Subject: Spraying drones for the growers' cooperatives, 1,000 a year

Good morning,

Our regional plant protection service lends spraying equipment to growers' cooperatives, whose plots are too wet or steep for a tractor. We plan to tender for 1,000 crop-spraying hexacopters a year, each carrying 10 litres (10 kg) of liquid. Every limit below will be checked on a delivered aircraft, and among bids that pass, the lowest price wins. Please aim at 5,500 euros each without batteries.

With a full tank it may weigh 32 kg at most and must stay up for at least 8 minutes. The spinning rotors must keep within a circle 2.3 m across, because it starts from farm tracks. It should treat a strip 3 m wide at up to 3 litres a minute, with a drop size that the pilot can set without changing the flow. For the road, one person without tools must pack it into 1,200 by 1,100 mm, 800 mm high.

Our depots already stock and charge 6-cell packs of 22.2 V and 16 Ah: hard-cased, 72 by 240 by 89 mm, 1.9 kg, with a keyed two-pole plug. The aircraft must use these.

It will be soaked in pesticide, hosed down daily and landed hard by new pilots. District workshops have hand tools but nobody who solders, so they must be able to change a damaged arm whole.

We know you as moulders and light-metal machinists. We understand that your moulding tools cannot unscrew a thread, and that your moulders do not load metal inserts.

Kind regards,
Equipment procurement, Regional Plant Protection Service

The designer's answer:

**What six rotors must lift**

I budget 15.7 kg for the aircraft with packs and an empty tank. Adding up the pieces gives nearer 18 kg, so I size everything for 28 kg at take-off. That is 28 × 9.81 / 6 = 46 N a rotor in hover. For gusts and climbs I take 110 N a rotor, 2.4 times the weight in all.

The 2.3 m circle and the 8 minutes choose the propeller between them. With 610 mm discs on a 1,404 mm wheelbase, neighbouring tips pass 92 mm apart and the discs sweep 1,404 + 610 = 2,014 mm. Discs of 711 mm with the same gap would sweep 2,317 mm, which is too much. Two of the depot's packs in series give 44.4 V and 710 Wh. The ideal hover power of the 610 mm discs is 2.2 kW; at 61% overall efficiency I expect 3.6 kW, so 80% of the charge lasts 710 × 0.8 / 3,600 h = 9.5 minutes. Discs of 508 mm would need a fifth more power and last 7.9.

Each rotor is driven directly. I estimate 3,450 rpm and 1.4 N m in hover, hence about 5,350 rpm and 3.4 N m at 110 N. A bought 6218 stator and magnet set is rated at 1.8 N m, with a 3.5 N m peak; at 150 rpm/V it has 6,660 rpm in hand unloaded. Full thrust is therefore a short affair. Two 10 × 22 × 6 mm bearings carry the shaft. The motor base, bell and shaft are turned, because their fits matter more than their shape. The pod under each motor is a pair of aluminium castings, whose fins cool the potted speed controller.

**Folding round a wet tank**

Open, the aircraft cannot fit the transport space. Arms that drop downwards look simplest, but the sprayers hang about 300 mm under the side arms; with folds 230 mm from the centre, the two would collide under the tank. I fold the arms sideways about upright pins instead, 230 mm out and 36 mm beside each arm. After 120 degrees each arm lies across its neighbour's hinge and the pods reach about 510 mm from the centre. Blades pivot too, and lie along the arms.

At the fold, 110 N on a 472 mm lever makes 52 N m. An over-centre lever would be quicker, but its grip falls as the plastic wears. I use a hand nut on an M40 × 2 thread; its 1:8 cone squeezes a tongue on one hinge half against the core of the other, and 4.5 mm of travel is left for wear. I estimate that it holds 70 N m, to be tested. The price is ten and a half turns on each of six nuts. My estimate is only 1.35 times the load, and aircraft joints are given 1.5, so this need is missed. How far cone and nut must grow has still to be worked out, and a test must then show 1.5 × 52 = 78 N m; this adds weight. The model that follows has neither the larger cone and nut nor the arm fuses and lower hose that I ask for among the weak spots, and all of them must be made before it is released.

The arm tube is 30 × 1 mm aluminium 6061. Where it leaves the hinge it sees 110 × 394 mm = 43 N m, and with a section modulus of 639 mm³ that is 68 MPa. Carbon tube would save about 43 g an arm, a quarter of a kilogram in all. With 32 kg allowed and the lowest price winning, aluminium stays.

The inner end is a 40 × 1.5 mm tube clamped between two nylon body halves. Their faces stand 2 mm apart, so the M4 bolts squeeze the tubes and not the body. At 1 N m a bolt pulls about 1.25 kN; under a 12 mm washer that is 13 MPa on the nylon. How much of that pull is left after creep has still to be measured on warm samples. Moulding suits this ribbed shape at 1,000 a year; machining two such halves from solid would not meet the price.

**Tank, packs and legs**

The tank is rotomoulded polyethylene with a 3 mm wall. Blow moulding is faster, but 1,000 tanks a year hardly repay its tool. The tank holds 10 litres up to the strainer, with 0.9 litres of air above. Its floor falls to one sump, by 10 degrees from the front, so it drains until the nose is 10 degrees down. The packs lie in a trough on top and come out forwards, over their plug holder. All 25 fixings are brass inserts in blind bosses, melted in after moulding, so only the filler and the outlet pierce the wall. Threads on the hinges, nuts and cap are likewise cut after moulding.

Four legs of 20 × 1 mm tube splay 19 degrees to two skids, and the tank is clamped between them. For a 3 g landing on one skid, each of its legs takes 28 × 9.81 × 3 / 2 = 412 N. At the lower tank clamp the lever is 90 mm, which makes 37 N m and 137 MPa. The skid rests on foam sleeves outside its legs and sees more: 412 N × 118 mm = 49 N m, or 180 MPa. I choose 7075 for both, which yields near 500 MPa, since legs and skids are what new pilots bend.

**Making drops**

A pressure nozzle ties drop size to flow. A spinning disc sets it by speed, so each sprayer is a 70 mm ribbed disc on its own sealed motor. At 1.5 litres a minute and 12,000 rpm, flinging the liquid takes 0.025 kg/s × 0.035² × 1,257 = 0.04 N m, against 0.08 rated. Two discs under the side rotors stand 1,404 mm apart and let the downwash spread the spray. Four would double the motors, glands and leads, and the price rules them out. A bought diaphragm pump gives 5 litres a minute.

**Wires, seals and service**

Electronics sit in the body under a canopy, behind sponge gaskets, O-rings round the arm roots and a rubber bung in each hinge. The pods are not sealed; they drain, and their controllers are potted. Two 12 AWG wires and a signal lead run inside each arm, with slack in the tube for the fold. Their plugs pass the hinge's 19 mm hole. To change an arm, the canopy and the avionics tray come off, the plugs are parted, the lock nut is run back, the bung is pulled out and one pin is drawn. A side arm also sheds its hose and sprayer lead. Every pod has posts for a sprayer, so one spare arm suits any place once it has the right blades and its motor's direction is set. In a side place it also takes over the sprayer, and it needs two hose clips, which only go on before the pod, so I supply every spare arm with them fitted.

Assembly follows the same divisions: motors onto pods, pods onto arms, roots between the body halves, then legs, fitted-out tank, arms, electronics and canopy, with propellers and packs last.

**Against the brief**

- 10 litres, 10 kg: met, with 10 litres up to the strainer and 10.9 in all.
- 32 kg at take-off: met at 28 kg, to be confirmed on the scales.
- 8 minutes: 9.5 calculated in plain hover, 8.7 with pump and sprayers at their full 300 W; to be tested.
- 2.3 m circle: met, 2.01 m.
- Packed size: met, about 1,020 by 900 by 680 mm.
- One person, no tools: met, though 63 turns of the nuts are slow and the six arms must be swung round in stages, to make room for each other.
- 3 litres a minute: not shown. The pump is rated at 5, but the pressure lost in the drip valves and their 2.5 mm bores must be set against its curve, and the flow measured.
- 3 m strip and drop size: to be tested.
- Depot packs: their size and voltage fit. The plug's make and size, and whether packs and plugs bear 250 A, are not in the brief, so I must ask the depots and match the plug holder to their answer.
- Arm changed without soldering: met from the fold outwards; a damaged root also means opening the body.
- Pesticide and daily hosing: to be tested.
- Hard landings: 180 MPa in the skids in my 3 g case, to be tested. That case is level; a landing on one skid's end, and the load on the nylon sockets and tees, must be worked out first.
- 5,500 euros: not costed; parts and tools must be priced before we bid. Aluminium tubes, two sprayers and the rotomoulded tank serve it.

Some weak spots remain. The tank has no baffles, so a half-full one will slosh; if flight tests show that the controller cannot steady it, baffles must be moulded in. Six rotors at full throttle would draw about 330 A through a slow 250 A fuse, and if that fuse blows in flight the aircraft drops. Before release, the flight controller must therefore be set to cap their joint throttle and keep the whole draw below 250 A, which still lifts about 2.4 × (250 / 330)^(2/3) = 2.0 times the weight. The arms have no fuses of their own, so a chafed wire could start a fire, and this need is missed. Each arm needs a plug-in fuse, which carries its rotor's 55 A but blows on a short before the wires overheat; its rating, and whether six fit on the power board, must still be worked out. There is no wired stop button: the pilot disarms by radio, and the battery plugs isolate. Nobody can safely reach those plugs while the rotors turn, so the flight controller must also be set to stop them by itself if the radio link fails on the ground. I estimate 47 MPa in the body's ribs at full thrust, which needs a load test. At the end of a side arm's nut travel the hose is only about 3 mm away, so it must hang lower, and its first clip sit further out, once the nut grows; how far has to be worked out with that nut.

design.py (build123d, millimetres) builds the pieces and their assembly, and ends with product, the parts list, where each made piece names the folder of its shop programs. Its other words: bodies: what moves as one, the first standing still; joins: how the copies of a body hold; joints: a tree, each at 0 in the pose drawn; stops: copies that meet at the end of a range; cables: drawn only; order: each copy with the way it comes from, and how far; show: about six seconds of the product at work; carries: the load of its use; yearly: how many are made in a year; spec: the ratings, loads, sizes and flows of such a product; drives: what moves each axis; tools: tool points with their payload; balances: it walks, flies, swims or balances. Part 1 of 4:

FILE: design.py
"""Crop-spraying hexacopter, 10 litres: six folding arms, two spinning-disc atomisers. The nose points to -Y."""

import math
from functools import cache

from build123d import *


# Layout
WHEELBASE, ARM_COUNT, ARM_Z = 1404, 6, 571
ROTOR_R, ARM_STEP = WHEELBASE / 2, 360 / ARM_COUNT
SPRAY_ARMS = (0, 3)
CCW_ARMS, CW_ARMS = (1, 3, 5), (0, 2, 4)  # neighbours are of opposite hand, so that their torques cancel
CLEAR = {3: 3.4, 4: 4.5, 5: 5.5}  # clearance holes by thread
TAPPING_D, TAPPING_PILOT = 2.9, 2.4
STRETCH = 0.97  # rubber and foam are made this much smaller than what they grip
WASHER_T = 0.8  # ISO 7089, size 4
LARGE_WASHER_D, LARGE_WASHER_T = 12, 1  # ISO 7093, size 4
NUT_FLATS = {3: 5.5, 4: 7}  # ISO 10511
GLAND_THREAD, GLAND_L, GLAND_FLATS, GLAND_H = 8, 6, 11, 13  # cable gland M8 x 1.25

# Centre body: two ribbed halves that part on the plane of the arms
ARM_FACE, SIDE_FACE, BODY_H, BODY_WALL, BODY_DRAFT = 148, 144, 26, 3, 1
RIM_WALL, RIB_T, RIB_DRAFT, BOSS_D, NUT_BOSS_D = 3.4, 2, 0.5, 12.5, 11.5
KEEL_Y = (9, 16)  # ribs under each of the tub's tunnels lead the arm's pull into the well's floor
WELL_R, WELL_DRAIN_Y, BROW_Y, BROW_DROP = 66, -56, -96, 6.2  # the brow's top lies so far under the visor's outside
BODY_GAP, BODY_GASKET_T = 1, 3  # each half's face stands back from the plane of the arms, so that the bolts squeeze the root tubes, and a sponge gasket by a third
PLATE_TOP = BODY_GAP + BODY_WALL
ROOT_BOLTS, ROOT_PEG_HOLE, ROOT_PEG_L = (95, 130), 8, 2.5  # a hollow peg round each bolt enters the root tube from above and below, and clocks it
ROOT_RING, ROOT_RING_X, ROOT_GROOVE = (39, 2), 140.5, (43, 2.7)  # an O-ring seals each root tube in its seat
SHAFT_Y, SPRAY_SHAFT_Y, SHAFT_D = 112, 82, 14  # cable shafts through both halves, for the sensors and for the atomisers, shut by sealed sockets
TRAY_POSTS, TRAY_Z, POST_D = (69, 40), 36, 7
TRAY_T, TRAY_SPAN, TRAY_LENGTH, TRAY_SLOT_X = 1.5, 226, 144, 52
BOARD_R, BOARD_T, BOARD_Z, BOARD_SCREW_R, BOARD_SCREW_ANGLES = 57, 2, -10, 51, (30, 150, 210, 330)
HEADER_Y, XT60_PITCH, XT30_PITCH, XT_HOLE, MAIN_PIN_HOLE, MAIN_PIN_PITCH = 20, 7.2, 5, 2.7, 2.2, 5.5
OUTLET_R, SIGNAL_R, AUX_X, AUX_Y = 38, 37, 4, 49
MAIN_SOCKET_SIZE, MAIN_SOCKET_SCREWS = (44, 22), [(0, 16), (0, -16)]

# Canopy; heights from the plane of the arms
CANOPY_WALL, CANOPY_GAP, CANOPY_HEM, CANOPY_SHOULDER = 2, 0.6, -28, 3
DOME, DOME_CENTRE = (168, 200, 73), (0, -30, 26)
VISOR_Y, VISOR_APEX, VISOR_SLOPE, VISOR_LIP = 40, 149, 0.48, 6
VISOR = [(26, -130), (30, -146), (55, -163), (113, -129), (104, -109), (80, -100)]
ARM_NOTCH_W = 53
PANEL_ANGLES, PANEL_SCREW_Z = (30, 150, 210, 330), (13, -8)
ANTENNA_X, ANTENNA_Y, ANTENNA_SEAT, ANTENNA_D = 90, -6, 92, 70
BEACON_Y, BEACON_D = -91, 8
SEAL_H, SEAL_SQUEEZE = 5.5, 1.4  # sponge strip between deck and canopy
WHIP_SIZE, WHIP_Z, WHIP_ANGLES = (12, 46, 2), 43, (30, 210)  # the radio's antennas, inside the canopy

# Headlight
LAMP_W, LAMP_H, LAMP_DEPTH, LAMP_WALL, LAMP_Z, LAMP_PLATE_T = 110, 32, 25, 2, 22, 1.5
SPOT_X, SPOT_D, LAMP_SCREW_X, LAMP_SCREW_UP, LAMP_CABLE_D = 39, 16, 16, 9, 7
BREATHER_UP, BREATHER_D = 25, 10  # over the headlight; it lets the barometer feel the air outside

# Arms and folds; X runs outward from the aircraft's centre
ROOT_D, ROOT_WALL, ROOT_END = 40, 1.5, 212
COLLAR_D, COLLAR_L = 48, 11
TUBE_D, TUBE_WALL, TUBE_END = 30, 1, 659
WIRE_D, SIGNAL_D, WIRE_R = 4.5, 2.5, 3.3  # each arm's two 12 AWG silicone wires and its signal lead lie on this radius in a rubber bung
WEB_X, WEB_T, WEB_HOLE = 206, 2.5, 19  # the bung snaps into a web of the inner hinge, whose hole passes the arm's plugs
BUNG_FLANGE_D, BUNG_FLANGE_T, BUNG_BARB_D, BUNG_BARB_L, BUNG_TAIL_D, BUNG_TAIL_L = 23.5, 2.5, 21.6, 4, 15, 7  # its flange passes through the arm
FOLD_X, FOLD_Y, FOLD_ANGLE, JOINT_X, JOINT_GAP = 230, 36, 120, 229, 0.1
SPIGOT_START, SPIGOT_BOLTS, ROOT_BORE, SCREW_RIB_W, SCREW_RIB_R = 176, (186, 202), 31.5, 7, 12.5
KNUCKLE_R, KNUCKLE_H, LUG_T, PIN_D, PIN_FLOAT = 8.5, 24, 8, 8, 0.35
FORK_H = KNUCKLE_H + 0.4 + 2 * LUG_T
RING_D, RING_END, TONGUE_END, SLEEVE_END, CORE_D, HALF_ARC = 44, 249, 274, 308, 34.4, 176  # tongue and ring each go HALF_ARC round the outer hinge's core, so their edges never meet
SNOUT_L, SNOUT_ANGLE, SNOUT_BORE, TUBE_START, TUBE_SCREW_X = 10, 15, 24, 232, 239  # the outer hinge's snout seats in the inner hinge, and guards the cable from the tube's end
CORE_DRAFT, COMB_R, COMB_GROOVE, COMB_PITCH, COMB_COUNT, LUG_WEB, LUG_RIB = 0.6, 18.5, 2.5, 5.5, 4, 3.5, 3.3  # the outer hinge's thick half is cored out to ribs
LOCK_X, WEDGE_TAPER, TAKE_UP = 254, 1 / 8, 4.5  # the cone in the lock nut, and the travel that is left to take up play and wear
LOCK_THREAD, LOCK_PITCH, LOCK_D, LOCK_L, LOCK_SKIRT, LOCK_TURNS = 40, 2, 48, 43, 29, 12.5  # M40 x 2
BRAKE_RING, BRAKE_X, BRAKE_GROOVE = (37, 2), 277, (37.2, 3)  # an O-ring rubs in the nut, so that it cannot shake loose
CLIP_PARKED = 35  # degrees off the root tube
CLIP_X, CLIP_Y, CLIP_W, CLIP_WALL, CLIP_MOUTH, CLIP_LUG_T = 221, -31, 10, 3.5, 27, 4
FOLDED_R = FOLD_X * math.cos(math.radians(30)) + 1.5 * FOLD_Y  # from the aircraft's centre to a folded arm's axis
CLIP_REACH = FOLDED_R - CLIP_X * math.cos(math.radians(30)) + CLIP_Y / 2
HOSE_D, HOSE_CLIP_W, HOSE_CLIP_WALL, HOSE_CLIP_GROOVE = 12, 12, 2.5, (3, 0.7)
HOSE_DROP, HOSE_CLIPS = 32, (333, 510)  # the hose hangs low enough to pass under the lock nut
SPRAY_LEAD_D, SPRAY_LEAD_Y = 4, 11  # the atomiser's lead runs behind the hose, in the same clips

# Pod; X from the rotor's axis, heights from the arm's axis
POD_D, POD_WALL, POD_TOP, POD_DEPTH, POD_DRAFT = 72, 2.5, 9, 15, 2
NOSE_W, NOSE_X, LENS_W, LENS_H = 38, 44, 24, 9
SADDLE_START, SADDLE_END, SADDLE_WALL, EAR_W, EAR_T, CLAMP_GAP = -102, -38, 3, 53, 5, 0.6
CLAMP_SCREWS = [(x, y) for x in (-93, -54) for y in (-22, 22)]
POD_SCREWS = [(24, -20), (24, 20)]
POD_GASKET_T, POD_GASKET_W, DRAIN_AT, DRAIN_D = 1.5, 3.2, (24, 4.25), 3
PEG_X, PEG_D = -72, 4
FIN_H, FIN_T, FIN_PITCH, DROP_SCREW, DROP_POST_H = 4, 2, 8.5, 17, 7  # the posts hold the atomiser's mount clear of the fins
ESC_SIZE, ESC_X = (42, 34, 8), -1
POD_TIE_X, POD_TIE_SPAN, POD_TIE_HOLE, WIRE_PAD_H = -29, 13, 3, 2  # a tie through the floor holds the arm's wires on a pad, before they enter the controller

# Motor: 62 x 18 outrunner on two 6900 bearings
MOTOR_D, FLANGE_T, MOTOR_PCD, PHASE_X, PHASE_HOLE_D = 72, 5, 44, -25, 9
BEARING_BORE, BEARING_D, BEARING_W = 10, 22, 6
PILOT_D, PILOT_H, STATOR_SEAT_D, STATOR_D, STATOR_Z, STATOR_H = 28, 1.4, 28, 62, 18, 18
PILOT_GAP = 0.3  # under the pilot, so that the motor sits on its flange alone
LOWER_BEARING_Z, UPPER_BEARING_Z = POD_TOP - PILOT_H, 28.5
SPACER_L = UPPER_BEARING_Z - LOWER_BEARING_Z - BEARING_W
BELL_RIM, BELL_BORE, BELL_CEILING, BELL_TOP, BELL_SEAT = 16.5, 69, 41, 43.5, 46
VENT_COUNT, VENT_H, VENT_ARC_R, VENT_CENTRE_R = 10, 3, 10, 38.5  # the webs between the bell's vents are its fan: air enters under its rim and rises through the windings
SHAFT_NECK_D, SHAFT_HEAD_D = 12, 14

# Folding propeller, 24 x 10 inch
PROP_D, BLADE_PIVOT, BLADE_ROOT_R, BLADE_ROOT_T, BLADE_SHOULDER, BLADE_SWING = 610, 26, 12.5, 6, 13, 91
BLADE_BLEND = 32  # the root's corners run out into the neck at this span; the neck carries 15 MPa in hover and 28 at full speed
HUB_L, HUB_W, HUB_T, HUB_RIB_T, HUB_PLATE_T, HUB_WAIST, HUB_PCD, HUB_SCREW_ANGLE = 77, 26, 7, 3.4, 2, 11, 22, 54
BLADE_BUSH_D, BLADE_BUSH_BORE, SHIM_T, WAVE_GAP = 8, 5.1, 0.5, 1  # each blade turns on a bush, between two shims, on a wave spring of 1.5 mm free height
BLADE_BUSH_L, HUB_TOP = WAVE_GAP + 2 * SHIM_T + BLADE_ROOT_T, BELL_SEAT + HUB_T
HUB_PLATE_Z = HUB_TOP + BLADE_BUSH_L
BLADE_Z = HUB_PLATE_Z - SHIM_T - BLADE_ROOT_T / 2
BLADE_ROWS = [  # span from the pivot, leading edge ahead of it and above it, chord, pitch angle, thickness, and how full the section is (0 aerofoil, 1 rounded bar)
    (10, 12, 0, 24, 0, 5.7, 1), (19, 12, 0.2, 25, 2, 5.8, 0.9), (33, 13, 2.2, 30, 10, 5.8, 0.5), (50, 14, 3.8, 43, 18, 5.5, 0.1), (72, 15, 4.6, 52, 20, 4.7, 0),
    (105, 15, 4, 51, 17, 4.2, 0), (145, 14.5, 3.2, 46, 13, 3.5, 0), (190, 13.5, 2.5, 39, 11, 2.9, 0), (230, 12.5, 2, 32, 9, 2.4, 0),
    (258, 11.5, 1.7, 27, 8, 2.1, 0), (272, 10, 1.4, 23, 7, 2, 0), (PROP_D / 2 - BLADE_PIVOT, 6, 0.8, 15, 7, 1.8, 0)]

# Landing gear; a leg's Z runs up it from the skid's axis
SKID_X, SKID_L, LEG_Y, LEG_SPLAY, LEG_D, LEG_WALL = 278, 610, 68, 19, 20, 1
SLEEVE_D, SLEEVE_L = 32, 188
SKID_Z = SLEEVE_D / 2
SPLAY = math.radians(LEG_SPLAY)
LEG_REACH = (ARM_Z - BODY_H - SKID_Z) / math.cos(SPLAY)
LEG_TOP_X = SKID_X - LEG_REACH * math.sin(SPLAY)
LEG_START, LEG_STOP = 11.5, 9
LEG_BOLTS_DOWN, LEG_BOLT_HOLE, SOCKET_SLIT, SOCKET_SLIT_DOWN = (23, 39), 4.1, 2.5, 13  # two bolts draw the slit socket shut on the leg, and pin it
SOCKET_D, SOCKET_L, SOCKET_FLANGE_T, SOCKET_BOLT_X, SOCKET_BOLT_Y, SOCKET_NUT_Z = 27, 46, 4.5, 9, 18, 13
LEG_BOLTS = [(s * (LEG_TOP_X + u * SOCKET_BOLT_X), t * LEG_Y + v * SOCKET_BOLT_Y) for s in (1, -1) for t in (1, -1) for u in (1, -1) for v in (1, -1)]
TEE_WALL, TEE_L, TEE_H, TEE_WEB, TEE_GAP, TEE_POCKET = 3, 50, 50, 3.8, 0.3, 2.4
TEE_SEAT = LEG_D / 2 + TEE_WALL - 0.6  # of the bolt that pins the skid
TEE_BOLTS = [(x, y) for x in (-16.5, 16.5) for y in (16.5, 42)]
CLAMP_HEIGHTS, CLAMP_L, CLAMP_WALL, CLAMP_FOOT, CLAMP_FOOT_T, CLAMP_SCREW_Y = (289, 361), 28, 3, 13.5, 5, 20
CLAMP_SLIT, CLAMP_EARS, CLAMP_EAR_END, PINCH_SCREWS = 1.2, (3, 5), 22, [(17, 8), (17, -8)]
TIE_HEIGHT = 445  # hoses and leads are tied to the legs

# Tank: a faceted core, rounded all over by TANK_ROUND; its widest line climbs toward the tail. It holds 10 litres up to the strainer's floor, with 0.9 litres of air above.
TANK_WALL, TANK_ROUND, TANK_TOP, BELT_Z, BELT_RISE = 3, 12, 372, 258, 0.12
TOP_FALL = 0.06  # the top sinks toward the tail
TANK_FRONT, TANK_FRONT_LEAN, TANK_FRONT_W, TANK_SIDE_Y, TANK_TAIL, TANK_TAIL_W = -200, 6, 92, (-112, 72), 246, 48
FUNNEL_Z, FUNNEL_W, FUNNEL_FRONT, FUNNEL_SIDE, FUNNEL_REAR = 186, 70, 10, 16, 28  # the floor falls to the sump by these angles, so that it drains in nose-down flight
TROUGH_Z, TROUGH_W, TROUGH_END, TROUGH_CORNER = 304, 208, 112, 12  # the packs' trough
NECK_Y, NECK_D, NECK_TOP, NECK_PITCH = 188, 100, 398, 3  # filler thread M100 x 3
NECK_SEAT, NECK_SEAT_D, NECK_HOLE, NECK_BORE, NECK_LIP, STRAINER_D, STRAINER_H = 368, 112, 92, 84, 2.5, 88, 58
SUMP_Y, SUMP_D, SUMP_FLOOR_D, SUMP_Z, OUTLET_D, OUTLET_DROP = -30, 70, 40, 178, 16, 16
INSERT_D, INSERT_L, INSERT_FLANGE, POCKET_DEPTH, POCKET_ROUND = 8, 11, 1.5, 13, 2  # each M5 insert sits in a blind moulded boss, so that the wall stays whole
GASKET_SQUEEZE = 0.9  # closed-cell sponge, which a hand's 3 N m squeezes by 30%; then the cap meets the neck's shoulder
CAP_WALL, CAP_H, GASKET_T, STRAINER_FLANGE, VENT_D = 2.5, 24, 3, 1.5, 6

# Battery
PACK_SIZE, PACK_Y, PACK_SEAM, STRAP_Y, STRAP_W, STRAP_T = (72, 240, 89), -20, 62, (-75, 40), 25, 2
PLATE_T, PLATE_W, PLATE_Y = 2, 152, (-180, 100)
PAD_W, PAD_L, PAD_T, PAD_RIM, PAD_CORNER = 140, 188, 6, 20, 8
PLATE_FOOT_H, PLATE_FOOT_D = 26, 36  # five moulded feet carry the plate and leave room to thread the straps
PLATE_Z = TROUGH_Z + PLATE_FOOT_H + INSERT_FLANGE
PACK_Z = PLATE_Z + PLATE_T + PAD_T
HOLDER_Y, HOLDER_H, PLUG_X = -166, 18, 33
PLUG_SIZE, PLUG_DEPTH, PLUG_KEY, POLE_PITCH = (38, 16, 18), 12, 5, 22  # two-pole plugs of 250 A; two cut corners key them
PLATE_SCREWS = [*[(x, y) for y in (HOLDER_Y, 84) for x in (-66, 66)], (0, PACK_Y)]

# Sensors and pump; what hangs under the tank is placed on its sloping floor, from the sump
RADAR_SIZE, RADAR_HOOD, RADAR_SCREW, RADAR_Z, HEIGHT_RADAR_AT = (62, 66, 15), (46, 7, 9), 18, 304, (35, -72)
BRACKET_T, BRACKET_W, BRACKET_SPAN, BRACKET_FOOT, BRACKET_SCREW, FRONT_STAND, HEIGHT_STAND = 1.5, 52, 62, 22, (44, -18), 14, 42
CAMERA_AT, CAMERA_W, CHEEK_T, CHEEK_W, CHEEK_H, CHEEK_FOOT, CHEEK_SCREW = -128, 62, 2, 38, 94, 26, (16, 10)
CAMERA_LAMP_X, TILT_PIN_R, TILT_PIN_D, TILT_RANGE = 50, 12, 3, 90
CHEEK_X = CAMERA_W / 2 + WASHER_T
PUMP_AT, PUMP_FEET, PUMP_FOOT_Z, PORT_X, METER_L, TEE_RUN = (-12, 95), (36, 18), 32.5, 44, 48, 18

# Atomiser; heights from the arm's axis
DROP_D, DROP_WALL, DROP_TOP, DROP_END = 22, 1, -33, -246
MOUNT_TOP, MOUNT_FLANGE_D, MOUNT_FLANGE_T, MOUNT_D, MOUNT_END = -POD_DEPTH - DROP_POST_H, 58, 5, 38, -56
DROP_BOLT_Z, ELBOW_X, ELBOW_Z, ELBOW_STUD = -49, -32, -42, 4
KNOB_L = 10  # a thumb screw, opposite the elbow, takes up the drop tube's play
GLAND_Z, GLAND_SEAT, GLAND_SEAT_D, DROP_NOTCH_D = -36, 17.5, 14, 8  # the mount is shut on top; the lead enters from behind, by a gland and a notch in the tube
HEAD_SUMP_D, HEAD_SUMP_Z, WEEP_D = 18, -250, 2.5  # what gets into the drop tube, or under the cap, runs out by weep holes
HEAD_CAP_D, HEAD_D, HEAD_TOP, HEAD_THREAD, SHROUD_D = 45, 42, -252, 36, 75
HEAD_FLOOR, HEAD_INLET_Z, HEAD_END, DISC_D = -280, -288, -299, 70
SPINNER_D, SPINNER_H, SPINNER_SHAFT, SPINNER_SCREW = 34, 20, 4, 8

BASE = (Align.CENTER, Align.CENTER, Align.MIN)
CUT = Mode.SUBTRACT


# Features that many pieces share. Each works on the piece that is being built.


def rod(d, start, end, mode=Mode.ADD, draft=0):
    """A round boss or hole from one point to another; with draft it narrows toward its end."""
    way = Vector(end) - Vector(start)
    with Locations(Plane(start, z_dir=way)):
        if draft:
            Cone(d / 2, d / 2 - way.length * math.tan(math.radians(draft)), way.length, align=BASE, mode=mode)
        else:
            Cylinder(d / 2, way.length, align=BASE, mode=mode)


def drilled(d, depth):
    """A blind hole down Z that ends in the drill's point."""
    rod(d, (0, 0, 0), (0, 0, -depth), CUT)
    rod(d, (0, 0, -depth), (0, 0, -depth - 0.29 * d), CUT, draft=59)


def posts(d, spots, z0, z1, mode=Mode.ADD, draft=0):
    """Upright bosses or holes at the given (x, y)."""
    with Locations(*spots):
        rod(d, (0, 0, z0), (0, 0, z1), mode, draft)


def block(size, at, corner=0, mode=Mode.ADD, draft=0):
    """A block that stands on the point at (hangs from it, if its height is negative), with rounded upright corners."""
    with BuildSketch(Plane(at)) as outline:
        RectangleRounded(*size[:2], corner) if corner else Rectangle(*size[:2])
    extrude(outline.sketch, size[2], taper=draft, mode=mode)


def prism(points, plane, depth, mode=Mode.ADD, draft=0, both=False):
    with BuildSketch(plane) as outline:
        Polygon(*points, align=None)
    extrude(outline.sketch, depth, dir=plane.z_dir, taper=draft, both=both, mode=mode)


def hexagon(flats, at, depth, mode=Mode.ADD, draft=0):
    with BuildSketch(Plane(at)) as outline:
        RegularPolygon(flats / 2, 6, major_radius=False)
    extrude(outline.sketch, depth, taper=draft, mode=mode)


def turned(profile, mode=Mode.ADD):
    """Revolves a profile of (radius, z) about Z."""
    with BuildSketch(Plane.XZ) as section:
        Polygon(*profile, align=None)
    revolve(section.sketch, Axis.Z, mode=mode)


def turned_x(profile, mode=Mode.ADD, arc=360):
    """Revolves a profile of (x, radius) about X; a part of a turn lies evenly about +Y, or about -Y if arc is negative."""
    with BuildSketch(Plane.XZ.rotated((90 - arc / 2 if arc > 0 else 270 + arc / 2, 0, 0)) if arc < 360 else Plane.XZ) as section:
        Polygon(*[(x, -r) for x, r in profile], align=None)
    revolve(section.sketch, Axis.X, abs(arc), mode=mode)


def tube(d, bore, z0, z1):
    with BuildSketch(Plane.XY.offset(z0)) as ring:
        Circle(d / 2)
        Circle(bore / 2, mode=CUT)
    extrude(ring.sketch, z1 - z0)


def folded(line, t, width):
    """Sheet of thickness t along a middle line of (x, z), bent at an inner radius of t, and as wide as width along Y."""
    with BuildSketch(Plane.XZ) as section:
        with BuildLine():
            FilletPolyline(*line, radius=1.5 * t)
        trace(line_width=t)
    extrude(section.sketch, width / 2, dir=(0, 1, 0), both=True)


def polar(r, angle):
    return r * math.cos(math.radians(angle)), r * math.sin(math.radians(angle))


def corners(x, y):
    return [(u * x, v * y) for u in (1, -1) for v in (1, -1)]


def mirrored(half):
    """A closed outline from its +X half."""
    return half + [(-x, y) for x, y in reversed(half) if x]


def facing(point, way=(0, 0, 1)):
    """The place of a part whose Z points that way."""
    return Plane(point, z_dir=way).location


def lean(height, draft):
    return height * math.tan(math.radians(draft))


ARM_ANGLES = [k * ARM_STEP for k in range(ARM_COUNT)]
ROOT_BOLT_SPOTS = [polar(r, a) for a in ARM_ANGLES for r in ROOT_BOLTS]
BOARD_SCREWS = [polar(BOARD_SCREW_R, a) for a in BOARD_SCREW_ANGLES]
MOTOR_SCREWS = [polar(MOTOR_PCD / 2, a) for a in (45, 135, 225, 315)]
HUB_SCREWS = corners(*polar(HUB_PCD / 2, HUB_SCREW_ANGLE))
BLADE_BOLTS = [(BLADE_PIVOT, 0), (-BLADE_PIVOT, 0)]
SHAFT_SPOTS = [(0, way * y) for y in (SHAFT_Y, SPRAY_SHAFT_Y) for way in (1, -1)]
AUX_OUTLETS = {"pump": (-AUX_X, AUX_Y), "module": (AUX_X, -AUX_Y), "atomiser 1": (AUX_X, AUX_Y), "atomiser 2": (-AUX_X, -AUX_Y)}
ANTENNA_SPOTS = [(ANTENNA_X, ANTENNA_Y), (-ANTENNA_X, ANTENNA_Y)]
MAIN_PINS = [(way * POLE_PITCH / 2 + x * MAIN_PIN_PITCH, y * MAIN_PIN_PITCH) for way in (1, -1) for x in (-1, 0, 1) for y in (-1.5, -0.5, 0.5, 1.5)]


# Centre body


def body_plan(grow=0.0):
    """The body's twelve-sided outline, grown by so much."""
    with BuildSketch() as plan:
        RegularPolygon(ARM_FACE + grow, ARM_COUNT, major_radius=False, rotation=ARM_STEP / 2)
        RegularPolygon(SIDE_FACE + grow, ARM_COUNT, major_radius=False, mode=Mode.INTERSECT)
    return plan.sketch


def panel_seat(angle, z):
    """Where a canopy screw enters: on the skirt's inner face, Z pointing out."""
    return Rot(0, 0, angle) * Pos(SIDE_FACE + CANOPY_GAP - lean(z, BODY_DRAFT), 0, z) * Rot(0, 90 - BODY_DRAFT, 0)


def body_half():
    """What tub and deck share: plate, rim, six half tunnels with their pegs, the well, ribs and bolt bosses."""
    tip, tunnel, groove = RIB_T / 2 - lean(BODY_H, RIB_DRAFT), ROOT_D / 2 + BODY_WALL, ROOT_RING_X - ROOT_GROOVE[1]
    with BuildPart() as spoke:
        turned_x([(WELL_R - 6, 0), (WELL_R - 6, tunnel), (groove - 1.5, tunnel), (groove, tunnel + 1), (ARM_FACE - 2, tunnel + 1), (ARM_FACE - 2, 0)])
        split(bisect_by=Plane.XY, keep=Keep.TOP)
        for turn, end in ((0, ARM_FACE), (ARM_STEP / 2, SIDE_FACE)):
            prism([(-RIB_T / 2, 0), (RIB_T / 2, 0), (tip, BODY_H), (-tip, BODY_H)], Plane.YZ.rotated((0, 0, turn)).offset(WELL_R), end - WELL_R - 2)
    with BuildPart() as peg:
        r, end = ROOT_PEG_HOLE / 2 - 0.05, ROOT_D / 2 - ROOT_PEG_L
        turned([(0, end), (r - 0.5, end), (r, end + 0.5), (r, ROOT_D / 2 + 1), (0, ROOT_D / 2 + 1)])
    with BuildPart() as half:
        extrude(body_plan(), BODY_H, taper=BODY_DRAFT)
        extrude(Pos(0, 0, PLATE_TOP) * body_plan(-RIM_WALL), BODY_H, taper=-RIB_DRAFT, mode=CUT)
        rod(2 * (WELL_R + BODY_WALL), (0, 0, 0), (0, 0, BODY_H), draft=BODY_DRAFT)
        for r in ROOT_BOLTS:
            turned([(r - RIB_T / 2, 0), (r + RIB_T / 2, 0), (r + tip, BODY_H), (r - tip, BODY_H)])
        with PolarLocations(0, ARM_COUNT):
            add(spoke.part)
        posts(BOSS_D, ROOT_BOLT_SPOTS, 0, BODY_H, draft=RIB_DRAFT)
        posts(SHAFT_D + 5, SHAFT_SPOTS, 0, BODY_H, draft=RIB_DRAFT)
        split(bisect_by=Plane.XY.offset(BODY_GAP), keep=Keep.TOP)
        add(arm_seats(), mode=CUT)
        with Locations(*ROOT_BOLT_SPOTS):
            add(peg.part)
        posts(CLEAR[4], ROOT_BOLT_SPOTS, 0, BODY_H, CUT)
        posts(SHAFT_D, SHAFT_SPOTS, BODY_H, 0, CUT, draft=RIB_DRAFT)
    return half.part


def arm_seats(end=ARM_FACE + 5):
    """The root tubes' seats, each with the groove for its O-ring."""
    r, (groove_d, groove_w) = ROOT_D / 2, ROOT_GROOVE
    near, far = ROOT_RING_X - groove_w / 2, ROOT_RING_X + groove_w / 2
    with BuildPart() as seat:
        turned_x([(WELL_R - 10, 0), (WELL_R - 10, r), (near - 0.1, r), (near, groove_d / 2), (far, groove_d / 2), (far + 0.1, r), (end, r), (end, 0)])
    with BuildPart() as seats:
        with PolarLocations(0, ARM_COUNT):
            add(seat.part)
    return seats.part


def socket_nut_pockets():
    """The leg sockets' locknuts are dropped in from the tub's face, so that their bolts don't bridge the gap to the deck."""
    with BuildPart() as pockets:
        for at in LEG_BOLTS:
            hexagon(NUT_FLATS[4] + 0.02, (*at, SOCKET_NUT_Z), -SOCKET_NUT_Z, draft=-RIB_DRAFT)
    return pockets.part


def visor_cone(drop):
    """All that lies under the visor's slope, lowered by drop."""
    apex = VISOR_APEX - drop
    with BuildPart() as cone:
        with Locations((0, VISOR_Y, -60)):
            Cone((apex + 60) / VISOR_SLOPE, 0, apex + 60, align=BASE, rotation=(0, 0, 90))
    return cone.part


def rim_band(outside, grow):
    """A wall on the deck's rim, out to so far beyond the body's outline. It has the brow's shape, grown upward and rearward."""
    with BuildPart() as wall:
        extrude(Pos(0, 0, BODY_H) * body_plan(outside - lean(BODY_H, BODY_DRAFT)), 45, taper=BODY_DRAFT)
        extrude(Pos(0, 0, BODY_H) * body_plan(lean(BODY_H - PLATE_TOP, RIB_DRAFT) - RIM_WALL), 45, taper=-RIB_DRAFT, mode=CUT)
        add(visor_cone(BROW_DROP - grow), mode=Mode.INTERSECT)
        step = BODY_H + grow
        prism([(BROW_Y + grow, step), (2 * ARM_FACE, step), (2 * ARM_FACE, step + 50), (BROW_Y + grow - 10, step + 50)], Plane.YZ, 2 * ARM_FACE, CUT, both=True)
    return wall.part


def brow():
    """The deck's rim rises at the front, to close the room under the visor."""
    return rim_band(0, 0)


def well(depth):
    with BuildPart() as room:
        rod(2 * WELL_R, (0, 0, 0), (0, 0, depth), draft=BODY_DRAFT)
    return room.part


TUB_TURN = Rot(0, 180, 0)  # the tub is built rim up and hangs rim down
TUB_INSERTS = [TUB_TURN * panel_seat(a, PANEL_SCREW_Z[1]) for a in PANEL_ANGLES]
DECK_INSERTS = [panel_seat(a, PANEL_SCREW_Z[0]) for a in PANEL_ANGLES]
NOSE = Pos(0, -SIDE_FACE, 0) * Rot(90 - BODY_DRAFT, 0, 0) * Pos(0, LAMP_Z, 0)  # the deck's front face, Z pointing forward
LAMP_SCREWS = [(LAMP_SCREW_X, LAMP_SCREW_UP), (-LAMP_SCREW_X, LAMP_SCREW_UP)]
LAMP_HOLES = [(*spot, CLEAR[3]) for spot in LAMP_SCREWS] + [(0, LAMP_SCREW_UP, LAMP_CABLE_D)]
NOSE_HOLES = LAMP_HOLES + [(0, BREATHER_UP, VENT_D)]
PANEL_INSERT_D, PANEL_INSERT_DEPTH = 4, 8


def brow_wall(up):
    """The brow's thickness, so far above the headlight's middle."""
    return RIM_WALL - lean(LAMP_Z + up, BODY_DRAFT) - lean(LAMP_Z + up - PLATE_TOP - 2.75, RIB_DRAFT)


def panel_pads(height):
    """The rim is thicker behind each of the canopy's inserts."""
    with BuildPart() as pad:
        block((4, 8, height - BODY_GAP), (SIDE_FACE - 3.4, 0, BODY_GAP), draft=BODY_DRAFT)
    return [Rot(0, 0, angle) * pad.part for angle in PANEL_ANGLES]


@cache
def make_body_tub(finished=True):
    """The root bolts' locknuts bear on large washers, and pockets grip those of the leg sockets. A frame of ribs joins the four bosses of each leg socket."""
    with BuildPart() as frame:
        for way, mode in ((1, Mode.ADD), (-1, CUT)):
            block((2 * SOCKET_BOLT_X + way * RIB_T, 2 * SOCKET_BOLT_Y + way * RIB_T, BODY_H - BODY_GAP), (0, 0, BODY_GAP), mode=mode, draft=way * RIB_DRAFT)
    with BuildPart() as keels:
        for y in KEEL_Y:
            for way in (1, -1):
                block((ROOT_BOLTS[0], RIB_T, BODY_H - BODY_GAP), (ROOT_BOLTS[0] / 2, way * y, BODY_GAP), draft=RIB_DRAFT)
        rod(2 * ROOT_BOLTS[0], (0, 0, 0), (0, 0, BODY_H), Mode.INTERSECT)
        add([well(BODY_H), arm_seats()], mode=CUT)
    with BuildPart() as tub:
        add(body_half())
        with PolarLocations(0, ARM_COUNT):
            add(keels.part)
        posts(NUT_BOSS_D, LEG_BOLTS, BODY_GAP, BODY_H, draft=RIB_DRAFT)
        with Locations(*corners(LEG_TOP_X, LEG_Y)):
            add(frame.part)
        posts(CLEAR[4] + 0.2, LEG_BOLTS, BODY_H, SOCKET_NUT_Z, CUT, draft=RIB_DRAFT)
        add(socket_nut_pockets(), mode=CUT)
        add(well(BODY_H - BODY_WALL), mode=CUT)
        posts(POST_D, BOARD_SCREWS, BODY_H - BODY_WALL, -BOARD_Z, draft=RIB_DRAFT)
        posts(TAPPING_PILOT, BOARD_SCREWS, -BOARD_Z, -BOARD_Z + 10, CUT)
        block([size + 0.3 for size in MAIN_SOCKET_SIZE] + [BODY_WALL], (0, 0, BODY_H - BODY_WALL), 3.15, CUT, draft=-BODY_DRAFT)
        posts(CLEAR[3], MAIN_SOCKET_SCREWS, BODY_H - BODY_WALL, BODY_H, CUT)
        posts(VENT_D, [(0, WELL_DRAIN_Y)], BODY_H - BODY_WALL, BODY_H, CUT)
        add(panel_pads(-PANEL_SCREW_Z[1] + 5))
        if finished:
            with Locations(*TUB_INSERTS):
                drilled(PANEL_INSERT_D, PANEL_INSERT_DEPTH)
    return tub.part


@cache
def make_body_deck(finished=True):
    with BuildPart() as deck:
        add([body_half(), brow()])
        add(well(BODY_H), mode=CUT)
        posts(POST_D, corners(*TRAY_POSTS), BODY_GAP, TRAY_Z, draft=RIB_DRAFT)
        posts(TAPPING_PILOT, corners(*TRAY_POSTS), TRAY_Z, TRAY_Z - 12, CUT)
        add(panel_pads(PANEL_SCREW_Z[0] + 5))
        if finished:
            with Locations(*DECK_INSERTS):
                drilled(PANEL_INSERT_D, PANEL_INSERT_DEPTH)
            with Locations(NOSE):
                for x, y, d in NOSE_HOLES:
                    rod(d, (x, y, 1), (x, y, -5), CUT)
    return deck.part


GASKET_SHAFTS = [(SHAFT_Y, 0), (SPRAY_SHAFT_Y, 0)]


@cache
def make_body_gasket():
    """Fills the gap between tub and deck from one root tube to the next, and closes on their O-rings; X runs outward between the two."""
    with BuildPart() as gasket:
        with BuildSketch():
            add(Rot(0, 0, ARM_STEP / 2) * body_plan())
            Polygon((0, 0), polar(2 * ARM_FACE, -ARM_STEP / 2), polar(2 * ARM_FACE, ARM_STEP / 2), align=None, mode=Mode.INTERSECT)
            Circle(WELL_R, mode=CUT)
            with PolarLocations(ROOT_RING_X, 2, -ARM_STEP / 2, ARM_STEP, endpoint=True):
                Rectangle(2 * ROOT_RING_X, ROOT_D - 0.4, mode=CUT)
                Rectangle(ROOT_GROOVE[1] + 0.5, ROOT_GROOVE[0] - 1, mode=CUT)
            with Locations(*GASKET_SHAFTS):
                Circle(SHAFT_D / 2, mode=CUT)
        extrude(amount=BODY_GASKET_T)
    return gasket.part


def canopy_form(inset):
    """The canopy as a solid, smaller all round by inset: twelve walls and the visor's tips, blended into the dome and the visor's slope."""
    with BuildSketch(Plane.XY.offset(CANOPY_HEM)) as plan:
        add(body_plan(CANOPY_GAP + CANOPY_WALL - lean(CANOPY_HEM, BODY_DRAFT)))
        Polygon(*VISOR, align=None)
        Polygon(*[(-x, y) for x, y in reversed(VISOR)], align=None)
        if inset:
            offset(amount=-inset, kind=Kind.INTERSECTION)
    with BuildPart() as dome:
        Sphere(1, rotation=(90, 0, -90))
        scale(by=tuple(half - inset for half in DOME))
        block((4 * ARM_FACE, 4 * ARM_FACE, -100), (0, 0, 1))
    with BuildPart() as form:
        extrude(plan.sketch, 140, taper=BODY_DRAFT)
        add(Pos(DOME_CENTRE) * dome.part, mode=Mode.INTERSECT)
        add(visor_cone(inset * math.hypot(1, VISOR_SLOPE)), mode=Mode.INTERSECT)
        walls = faces().filter_by(GeomType.PLANE).filter_by(lambda face: abs(face.normal_at().Z) < 0.1)
        fillet(walls.edges().filter_by_position(Axis.Z, TRAY_Z, ANTENNA_SEAT), CANOPY_SHOULDER - inset)
        posts(34 - 2 * inset, ANTENNA_SPOTS, ANTENNA_SEAT - 16, ANTENNA_SEAT - inset, draft=5)
    return form.part


def canopy_openings():
    """The open front under the visor, and a notch for each of the other four arms."""
    with BuildPart() as openings:
        prism(mirrored([(140, -200), (140, -122), (100, -106), (60, -90)]), Plane.XY.offset(CANOPY_HEM - 1), 140, draft=BODY_DRAFT)
        add(visor_cone(VISOR_LIP), mode=Mode.INTERSECT)
        for angle in ARM_ANGLES[:4]:
            with BuildSketch(Plane.YZ.rotated((0, 0, angle)).offset(ARM_FACE - 8)) as notch:
                Circle(ARM_NOTCH_W / 2)
                Polygon(*mirrored([(ARM_NOTCH_W / 2 + 1.5, CANOPY_HEM - 1), (ARM_NOTCH_W / 2 - 0.1, 3)]), align=None)
            extrude(notch.sketch, 16, dir=(*polar(1, angle), 0))
    return openings.part


PANEL_SEATS = [panel_seat(a, z) for z in PANEL_SCREW_Z for a in PANEL_ANGLES]
ANTENNA_THREAD = 10


@cache
def make_canopy(finished=True):
    with BuildPart() as canopy:
        add(canopy_form(0))
        add(canopy_form(CANOPY_WALL), mode=CUT)
        add(canopy_openings(), mode=CUT)
        if finished:
            posts(ANTENNA_THREAD + 0.5, ANTENNA_SPOTS, ANTENNA_SEAT - 5, ANTENNA_SEAT, CUT)
            with Locations(BEACON):
                rod(BEACON_D + 0.2, (0, 0, 3), (0, 0, -5), CUT)
            with Locations(*PANEL_SEATS):
                rod(CLEAR[3], (0, 0, -1), (0, 0, CANOPY_WALL + 1), CUT)
    return canopy.part


BEACON = facing((0, BEACON_Y, VISOR_APEX - VISOR_SLOPE * (VISOR_Y - BEACON_Y)), (0, -VISOR_SLOPE, 1))


@cache
def make_avionics_tray():
    """Carries the controller and its boxes over the well."""
    with BuildPart() as tray:
        with BuildSketch():
            Polygon(*mirrored([(45, -TRAY_LENGTH / 2), (80, -44), (TRAY_SPAN / 2, -34), (TRAY_SPAN / 2, 34), (80, 44), (45, TRAY_LENGTH / 2)]), align=None)
            fillet(vertices(), 5)
            with Locations((TRAY_SLOT_X, 0), (-TRAY_SLOT_X, 0)):
                SlotOverall(60, 20, rotation=90, mode=CUT)
            with Locations(*corners(*TRAY_POSTS)):
                Circle(CLEAR[3] / 2, mode=CUT)
        extrude(amount=TRAY_T)
    return tray.part


@cache
def make_power_board():
    """Distributes 44.4 V and the six throttle signals; it is varnished after soldering."""
    with BuildPart() as board:
        Cylinder(BOARD_R, BOARD_T, align=BASE)
        posts(3.2, BOARD_SCREWS, 0, BOARD_T, CUT)
        posts(MAIN_PIN_HOLE, MAIN_PINS, 0, BOARD_T, CUT)
        posts(XT_HOLE, [(x, y + way * XT30_PITCH / 2) for x, y in AUX_OUTLETS.values() for way in (1, -1)], 0, BOARD_T, CUT)
        with PolarLocations(OUTLET_R, ARM_COUNT):
            posts(XT_HOLE, [(0, XT60_PITCH / 2), (0, -XT60_PITCH / 2)], 0, BOARD_T, CUT)
    return board.part


LAMP_CORNER, LAMP_DRAFT = 9, 2


def lamp_form(inset):
    with BuildPart() as form:
        block((LAMP_W - 2 * inset, LAMP_H - 2 * inset, LAMP_DEPTH - inset), (0, 0, 0), LAMP_CORNER - inset, draft=LAMP_DRAFT)
        fillet(edges().group_by(Axis.Z)[-1], 4 - inset)
    return form.part


@cache
def make_lamp_housing():
    with BuildPart() as housing:
        add(lamp_form(0))
        add(lamp_form(LAMP_WALL), mode=CUT)
        posts(6, LAMP_SCREWS, LAMP_DEPTH - 1, 0, draft=RIB_DRAFT)
        posts(TAPPING_PILOT, LAMP_SCREWS, 0, 11, CUT)
        posts(SPOT_D + 0.2, [(SPOT_X, 0), (-SPOT_X, 0)], LAMP_DEPTH - 3, LAMP_DEPTH, CUT)
    return housing.part


@cache
def make_lamp_plate():
    with BuildPart() as plate:
        block((LAMP_W, LAMP_H, LAMP_PLATE_T), (0, 0, 0), LAMP_CORNER)
        for x, y, d in LAMP_HOLES:
            posts(d, [(x, y)], 0, LAMP_PLATE_T, CUT)
    return plate.part


# Arms


ROOT_HOLES = [(x, ROOT_PEG_HOLE) for x in ROOT_BOLTS] + [(x, CLEAR[4]) for x in SPIGOT_BOLTS]
WIRES = [(SIGNAL_D, 90), (WIRE_D, 210), (WIRE_D, 330)]  # signal, minus and plus, and where each lies round the arm's axis
BUNG_START, BUNG_TAIL = WEB_X - BUNG_BARB_L, WEB_X + WEB_T + BUNG_FLANGE_T
BUNG_END = BUNG_TAIL + BUNG_TAIL_L


@cache
def make_root_tube():
    with BuildPart() as root:
        rod(ROOT_D, (WELL_R, 0, 0), (ROOT_END, 0, 0))
        rod(ROOT_D - 2 * ROOT_WALL, (WELL_R, 0, 0), (ROOT_END, 0, 0), CUT)
        for x, d in ROOT_HOLES:
            posts(d, [(x, 0)], -ROOT_D, ROOT_D, CUT)
    return root.part


@cache
def make_root_collar():
    """Covers the joint of root tube and body against splashes."""
    with BuildPart() as collar:
        bore = STRETCH * ROOT_D / 2
        turned([(bore, 0), (COLLAR_D / 2, 0), (COLLAR_D / 2 - 0.3, COLLAR_L - 2), (COLLAR_D / 2 - 2, COLLAR_L), (bore, COLLAR_L)])
        with PolarLocations(COLLAR_D / 2 - 0.4, 24):
            rod(2.4, (0, 0, 0), (0, 0, COLLAR_L - 3), draft=2)
    return collar.part


@cache
def make_root_bung():
    """Seals the root against water from the fold, and anchors the arm's wires: a tie squeezes its tail on them. It is threaded on before their plugs are fitted."""
    neck, face = WEB_HOLE / 2 + 0.2, WEB_X + WEB_T
    with BuildPart() as bung:
        turned_x([(BUNG_START, 0), (BUNG_START, neck - 1.5), (WEB_X - 0.8, BUNG_BARB_D / 2), (WEB_X, BUNG_BARB_D / 2), (WEB_X, neck), (face, neck), (face, BUNG_FLANGE_D / 2),
                  (BUNG_TAIL, BUNG_FLANGE_D / 2), (BUNG_TAIL, BUNG_TAIL_D / 2), (BUNG_END, BUNG_TAIL_D / 2), (BUNG_END, 0)])
        for d, angle in WIRES:
            rod(d - 0.2, (BUNG_START, *polar(WIRE_R, angle)), (BUNG_END, *polar(WIRE_R, angle)), CUT)
    return bung.part


FOLD_AXIS = (FOLD_X, FOLD_Y)
SPIGOT_D, BOND_SEAT = ROOT_D - 2 * ROOT_WALL - 0.3, TUBE_D + 0.25
SNOUT_X, FLARE_R = JOINT_X - SNOUT_L, RING_D / 2 + 0.25


def wedge(x, ease=0.0):
    """A point (x, radius) of the cone that the two hinge halves make up between them."""
    return x, (RING_D - (x - RING_END) * WEDGE_TAPER) / 2 + ease


def snout(x, ease=0.0):
    """A point (x, radius) of the outer hinge's snout."""
    return x, CORE_D / 2 - lean(JOINT_X - x, SNOUT_ANGLE) + ease


def core(x, ease=0.0):
    """A point (x, radius) of the outer hinge's core, on which the tongue lies."""
    return x, CORE_D / 2 + lean(x - JOINT_X, CORE_DRAFT) + ease


def knuckle_pockets():
    """Core the knuckle out from above and below, down to a web."""
    with BuildPart() as pockets:
        prism([(ROOT_END + 3.5, 12.5), (JOINT_X - 3.2, 12.5), (JOINT_X - 3.2, FOLD_Y - 7), (FOLD_X - 7.5, FOLD_Y - 2.5), (ROOT_END + 3.5, 22.5)], Plane.XY.offset(2), KNUCKLE_H, draft=-1)
        turned_x([(ROOT_END, 0), (ROOT_END, ROOT_D / 2 - 0.8), (SNOUT_X, ROOT_D / 2 - 0.8), (JOINT_X, FLARE_R - 0.4), (JOINT_X, 0)], CUT)
        mirror(about=Plane.XY)
    return pockets.part


def spigot_bore():
    """The inner hinge's bore, the web for the bung and the snout's seat. A rib above and one below take the root tube's screws."""
    face, throat, web, hole = JOINT_X - JOINT_GAP, snout(SNOUT_X - 0.5, 0.05), WEB_X + WEB_T, WEB_HOLE / 2
    with BuildPart() as bore:
        turned_x([(SPIGOT_START, 0), (SPIGOT_START, ROOT_BORE / 2), (WEB_X, throat[1] - 0.12), (WEB_X, hole), (web - 0.6, hole), (web, hole + 0.6), (web, throat[1] - 0.12),
                  throat, snout(face, 0.05), (face, 0)])
        for way in (1, -1):
            rib = [(SCREW_RIB_W / 2 - 0.4, way * (SCREW_RIB_R + 0.4)), (SCREW_RIB_W / 2 + 0.6, way * ROOT_D / 2)]
            prism(mirrored(rib), Plane.YZ.offset(SPIGOT_START), WEB_X - SPIGOT_START, CUT, draft=-0.5)
    return bore.part

@cache
def make_inner_hinge(finished=True):
    """Bonded and screwed in the root tube. It seats the outer hinge's snout, and the lock nut's cone presses its tongue on that hinge's core.
    Folded, the neighbour's tube stops in the tongue's notch."""
    face = JOINT_X - JOINT_GAP
    with BuildPart() as hinge:
        turned_x([(SPIGOT_START, 0), (SPIGOT_START, SPIGOT_D / 2 - 0.8), (SPIGOT_START + 1.5, SPIGOT_D / 2), (ROOT_END, SPIGOT_D / 2),
                  (ROOT_END + 0.1, ROOT_D / 2), (SNOUT_X, ROOT_D / 2), (face, FLARE_R), (face, 0)])
        turned_x([core(face, 0.02), core(TONGUE_END, 0.02), wedge(TONGUE_END, -0.6), wedge(TONGUE_END - 1.5, 0.03), wedge(RING_END, 0.03), (face, FLARE_R)], arc=-HALF_ARC)
        with Locations(Rot(0, 0, 90 - FOLD_ANGLE)):
            rod(TUBE_D + 0.2, (FOLDED_R - 1, 0, 0), (FOLDED_R - 1, 2 * FOLD_X, 0), CUT)
        with BuildSketch() as knuckle:
            Polygon((ROOT_END + 1, 12), (face - 0.5, 12), (face - 0.5, FOLD_Y - 6), FOLD_AXIS, (FOLD_X - 6, FOLD_Y + 5.5), (ROOT_END + 1, 23), align=None)
            with Locations(FOLD_AXIS):
                Circle(KNUCKLE_R)
        extrude(amount=KNUCKLE_H / 2, taper=1, both=True)
        add(knuckle_pockets(), mode=CUT)
        with BuildSketch() as clip_lug:
            with Locations((CLIP_X, CLIP_Y + 5)):
                SlotCenterToCenter(10, 13, rotation=90)
        extrude(amount=CLIP_LUG_T / 2, taper=2, both=True)
        add(spigot_bore(), mode=CUT)
        for way in (1, -1):
            rod(PIN_D - 0.3, (*FOLD_AXIS, way * KNUCKLE_H / 2), (*FOLD_AXIS, 0), CUT, draft=0.7)
        if finished:
            posts(PIN_D, [FOLD_AXIS], -FORK_H, FORK_H, CUT)
            posts(4, [(x, 0) for x in SPIGOT_BOLTS], -ROOT_D, ROOT_D, CUT)
        posts(CLEAR[4], [(CLIP_X, CLIP_Y)], -ROOT_D, ROOT_D, CUT)
    return hinge.part


TUBE_SCREW_SEAT, BRAKE_GROOVE_X = RING_D / 2 + 0.2, [BRAKE_X + way * BRAKE_GROOVE[1] / 2 for way in (-1, 1)]
SEAT_PROFILE = [(BOND_SEAT / 2 + 0.5, SLEEVE_END), (BOND_SEAT / 2, SLEEVE_END - 1), (BOND_SEAT / 2, TUBE_START)]


def thick_half():
    """The outer hinge's half of the cone, cored out from outside to a row of ribs."""
    face, shoulder = JOINT_X + JOINT_GAP, TONGUE_END + 0.3
    grooves = [(face + LUG_RIB, RING_END - LUG_RIB), *[(RING_END + 0.5 + k * COMB_PITCH, RING_END + 0.5 + k * COMB_PITCH + COMB_GROOVE) for k in range(COMB_COUNT)]]
    with BuildPart() as half:
        turned_x([(face, TUBE_D / 2), (face, RING_D / 2), wedge(RING_END), wedge(TONGUE_END - 1.5), (shoulder, LOCK_THREAD / 2 - 0.2), (shoulder, TUBE_D / 2)], arc=HALF_ARC)
        for start, end in grooves:
            turned_x([(start + 0.3, COMB_R), (end - 0.3, COMB_R), (end + 0.2, RING_D / 2 + 0.5), (start - 0.2, RING_D / 2 + 0.5)], CUT)
    return half.part


def fork():
    """Two lugs, each a web with a rib along either edge and a boss for the pin."""
    face = JOINT_X + JOINT_GAP
    with BuildPart() as lugs:
        with BuildSketch(Plane.XY.offset(FORK_H / 2 - LUG_T)):
            Polygon((face + 0.2, 6), (RING_END - 0.3, 6), (RING_END - 0.3, FOLD_Y - 5), (FOLD_X + 6, FOLD_Y + 6), FOLD_AXIS, (face - 6, FOLD_Y - 5), (face + 0.2, 21), align=None)
            with Locations(FOLD_AXIS):
                Circle(KNUCKLE_R + 0.5)
        extrude(amount=LUG_T, taper=1)
        with BuildSketch(Plane.XY.offset(FORK_H / 2 - LUG_T + LUG_WEB)):
            near, far = face + LUG_RIB + 0.4, RING_END - LUG_RIB - 0.4
            Polygon((near, 0), (far, 0), (far, FOLD_Y - 6.5), (FOLD_X + KNUCKLE_R + 0.5, FOLD_Y - 1.5), (FOLD_X + 5, FOLD_Y - 6.5), (FOLD_X - 1.5, FOLD_Y - 7.5), (near, 22), align=None)
        extrude(amount=LUG_T, taper=-1, mode=CUT)
        rod(PIN_D - 0.3, (*FOLD_AXIS, FORK_H / 2), (*FOLD_AXIS, FORK_H / 2 - LUG_T), CUT, draft=0.7)
        mirror(about=Plane.XY)
    return lugs.part


@cache
def make_outer_hinge(finished=True):
    """The arm tube is bonded in it against a shoulder, and clocked by a screw; its fork takes the fold pin."""
    shoulder = TONGUE_END + 0.3
    with BuildPart() as hinge:
        turned_x([(SNOUT_X, 0), snout(SNOUT_X), snout(JOINT_X), core(shoulder), (shoulder, LOCK_THREAD / 2), (SLEEVE_END - 2, LOCK_THREAD / 2), (SLEEVE_END, LOCK_THREAD / 2 - 1.8), (SLEEVE_END, 0)])
        add([thick_half(), fork()])
        rod(9, (TUBE_SCREW_X, CORE_D / 2, 0), (TUBE_SCREW_X, TUBE_SCREW_SEAT, 0), draft=3)
        rod(3, (TUBE_SCREW_X, TUBE_SCREW_SEAT, 0), (TUBE_SCREW_X, CORE_D / 2 - 1, 0), CUT, draft=1)
        mouth = SNOUT_BORE / 2
        turned_x([(SNOUT_X, 0), (SNOUT_X, mouth + 1.4), (SNOUT_X + 0.5, mouth + 0.6), (SNOUT_X + 2, mouth + 0.1), (TUBE_START, mouth), (TUBE_START, 0)], CUT)
        cored = [(TUBE_D / 2 - 0.1, SLEEVE_END), (TUBE_D / 2 - 0.8, TUBE_START)]
        turned_x([(SLEEVE_END, 0), *[(x, r) for r, x in (SEAT_PROFILE if finished else cored)], (TUBE_START, 0)], CUT)
        if finished:
            turned_x([(x, r) for xs, r in ((BRAKE_GROOVE_X, BRAKE_GROOVE[0] / 2), (BRAKE_GROOVE_X[::-1], RING_D / 2)) for x in xs], CUT)
            posts(PIN_D, [FOLD_AXIS], -FORK_H, FORK_H, CUT)
            rod(4, (TUBE_SCREW_X, 0, 0), (TUBE_SCREW_X, RING_D, 0), CUT)
    return hinge.part


LOCK_MINOR, CONE_L = LOCK_THREAD - 1.08 * LOCK_PITCH, TONGUE_END + TAKE_UP - LOCK_X
SKIRT_PROFILE = [*[(wedge(LOCK_X + z, ease)[1], z) for z, ease in ((0, 0.4), (1, 0), (CONE_L, 0))], (wedge(LOCK_X + CONE_L)[1], LOCK_SKIRT)]


@cache
def make_lock_nut(finished=True):
    with BuildPart() as nut:
        thread, outside = LOCK_THREAD / 2, LOCK_D / 2
        bore = [(thread, LOCK_L), (thread, LOCK_SKIRT), *reversed(SKIRT_PROFILE)]
        cored = [(LOCK_MINOR / 2 - 0.3, LOCK_L), (LOCK_MINOR / 2 - 0.1, LOCK_SKIRT - 0.3), (thread - 0.2, LOCK_SKIRT - 0.3), (thread + 0.9, 0)]
        turned([(outside, 0), (outside - 0.5, LOCK_L - 8), (outside - 1.6, LOCK_L), *(bore if finished else cored)])
        with PolarLocations(outside - 0.2, 18):
            rod(2.6, (0, 0, 0), (0, 0, LOCK_L - 14), draft=0.8)
    return nut.part


CLIP_GROOVE, CLIP_T = 6, 0.7  # DIN 6799, size 6
PIN_R, PIN_HEAD_R, GROOVE_TOP = PIN_D / 2 - 0.025, 6, -FORK_H - PIN_FLOAT
GROOVE_END = GROOVE_TOP - CLIP_T - 0.05
PIN_PROFILE = [(0, 2), (PIN_HEAD_R - 0.5, 2), (PIN_HEAD_R, 1.5), (PIN_HEAD_R, 0), (PIN_R, 0), (PIN_R, GROOVE_TOP), (CLIP_GROOVE / 2, GROOVE_TOP), (CLIP_GROOVE / 2, GROOVE_END),
               (PIN_R, GROOVE_END), (PIN_R, -FORK_H - 2.5), (PIN_R - 0.5, -FORK_H - 3), (0, -FORK_H - 3)]


@cache
def make_fold_pin():
    with BuildPart() as pin:
        turned(PIN_PROFILE)
    return pin.part


CLIP_FORK_H = CLIP_LUG_T + 8


@cache
def make_arm_clip(finished=True):
    """Swings out to hold the neighbour's folded arm; it lies along -X from its pivot, which is Y."""
    with BuildPart() as clip:
        with BuildSketch():
            with Locations((-CLIP_REACH, 0)):
                Circle(TUBE_D / 2 + CLIP_WALL)
            with Locations((5, 0)):
                Rectangle(CLIP_REACH - 8, CLIP_FORK_H, align=(Align.MAX, Align.CENTER))
                Rectangle(15, CLIP_LUG_T, align=(Align.MAX, Align.CENTER), mode=CUT)
            with Locations((-13.5, 0)):
                Rectangle(CLIP_REACH - TUBE_D / 2 - CLIP_WALL - 13.5, CLIP_LUG_T, align=(Align.MAX, Align.CENTER), mode=CUT)
            with Locations((-CLIP_REACH, 0)):
                Circle(TUBE_D / 2, mode=CUT)
                Polygon((0, -CLIP_MOUTH / 2 + 2), (0, CLIP_MOUTH / 2 - 2), (-7, CLIP_MOUTH / 2), (-25, CLIP_MOUTH / 2 + 6), (-25, -CLIP_MOUTH / 2 - 6), (-7, -CLIP_MOUTH / 2), align=None, mode=CUT)
        extrude(amount=CLIP_W / 2, taper=0.6, both=True)
        if finished:
            rod(CLEAR[4], (0, -CLIP_FORK_H, 0), (0, CLIP_FORK_H, 0), CUT)
    return clip.part


TUBE_SCREW_HOLE = 4.1


@cache
def make_arm_tube():
    """Its two holes are drilled in one jig: they set the rotor's axis upright."""
    with BuildPart() as arm:
        rod(TUBE_D, (TUBE_START, 0, 0), (TUBE_END, 0, 0))
        rod(TUBE_D - 2 * TUBE_WALL, (TUBE_START, 0, 0), (TUBE_END, 0, 0), CUT)
        posts(PEG_D + 0.3, [(ROTOR_R + PEG_X, 0)], 0, -TUBE_D, CUT)
        rod(TUBE_SCREW_HOLE, (TUBE_SCREW_X, 0, 0), (TUBE_SCREW_X, TUBE_D, 0), CUT)
    return arm.part


@cache
def make_hose_clip():
    """A groove round its middle parts it into two bands. The atomiser's lead is pushed into the open eye beside the hose."""
    wide, deep = HOSE_CLIP_GROOVE
    bores = [(STRETCH * TUBE_D, TUBE_D, (0, 0)), (HOSE_D + 0.6, HOSE_D + 0.6, (0, -HOSE_DROP)), (SPRAY_LEAD_D, SPRAY_LEAD_D, (SPRAY_LEAD_Y, -HOSE_DROP))]
    with BuildPart() as clip:
        for wall, start, end in ((HOSE_CLIP_WALL - deep, 0, wide / 2), (HOSE_CLIP_WALL, wide / 2, HOSE_CLIP_W / 2)):
            with BuildSketch(Plane.XY.offset(start)):
                with Locations((0, -HOSE_DROP / 2)):
                    Rectangle(2 * wall + 4, HOSE_DROP)
                for _, held, at in bores:
                    with Locations(at):
                        Circle(held / 2 + wall)
                for bore, _, at in bores:
                    with Locations(at):
                        Circle(bore / 2, mode=CUT)
                with Locations((SPRAY_LEAD_Y, -HOSE_DROP)):
                    Rectangle(2 * SPRAY_LEAD_D, SPRAY_LEAD_D / 2, align=(Align.MIN, Align.CENTER), mode=CUT)
            extrude(amount=end - start)
        mirror(about=Plane.XY)
    return clip.part


# Drives


def pod_plan(inset=0.0):
    with BuildSketch() as plan:
        Circle(POD_D / 2 - inset)
        with Locations((NOSE_X / 2, 0)):
            RectangleRounded(NOSE_X - 2 * inset, NOSE_W - 2 * inset, 6 - inset)
    return plan.sketch


def pod_room(height, floor):
    """The hollow of a pod half: the controller's room, the wires' way and the tube's seat."""
    with BuildPart() as room:
        extrude(pod_plan(POD_WALL), height - floor, taper=POD_DRAFT + 1)
        fillet(edges().group_by(Axis.Z)[-1], 1)
        block((22, 24, min(height - floor, 11) - 0.5), (SADDLE_END + 2, 0, 0), 2, draft=POD_DRAFT + 1)
        turned_x([(SADDLE_START - 60, 0), (SADDLE_START - 60, TUBE_D / 2), (SADDLE_END - SADDLE_WALL - 0.9, TUBE_D / 2), (SADDLE_END - SADDLE_WALL, 0)])
        split(bisect_by=Plane.XY, keep=Keep.TOP)
    return room.part


def pod_half(height, floor):
    """What top and tray share: a cup and half the tube's clamp, open toward -Z. Its face stands back from the tube's axis, so that the screws squeeze the tube."""
    length = SADDLE_END - SADDLE_START
    with BuildPart() as half:
        extrude(pod_plan(), height, taper=POD_DRAFT)
        fillet(edges().group_by(Axis.Z)[-1], 1)
        turned_x([(SADDLE_START, 0), (SADDLE_START + 0.7, TUBE_D / 2 + SADDLE_WALL), (SADDLE_END - 0.7, TUBE_D / 2 + SADDLE_WALL), (SADDLE_END, 0)])
        block((length - 6, EAR_W, EAR_T), (SADDLE_START + length / 2 - 1.5, 0, 0), 5, draft=POD_DRAFT)
        block((18, 30, min(height, 14) - 0.5), (SADDLE_END + 1, 0, 0), 2, draft=POD_DRAFT)
        add(pod_room(height, floor), mode=CUT)
        posts(7.5, POD_SCREWS, height - floor + 0.5, 0, draft=POD_DRAFT)
        split(bisect_by=Plane.XY.offset(CLAMP_GAP), keep=Keep.TOP)
    return half.part
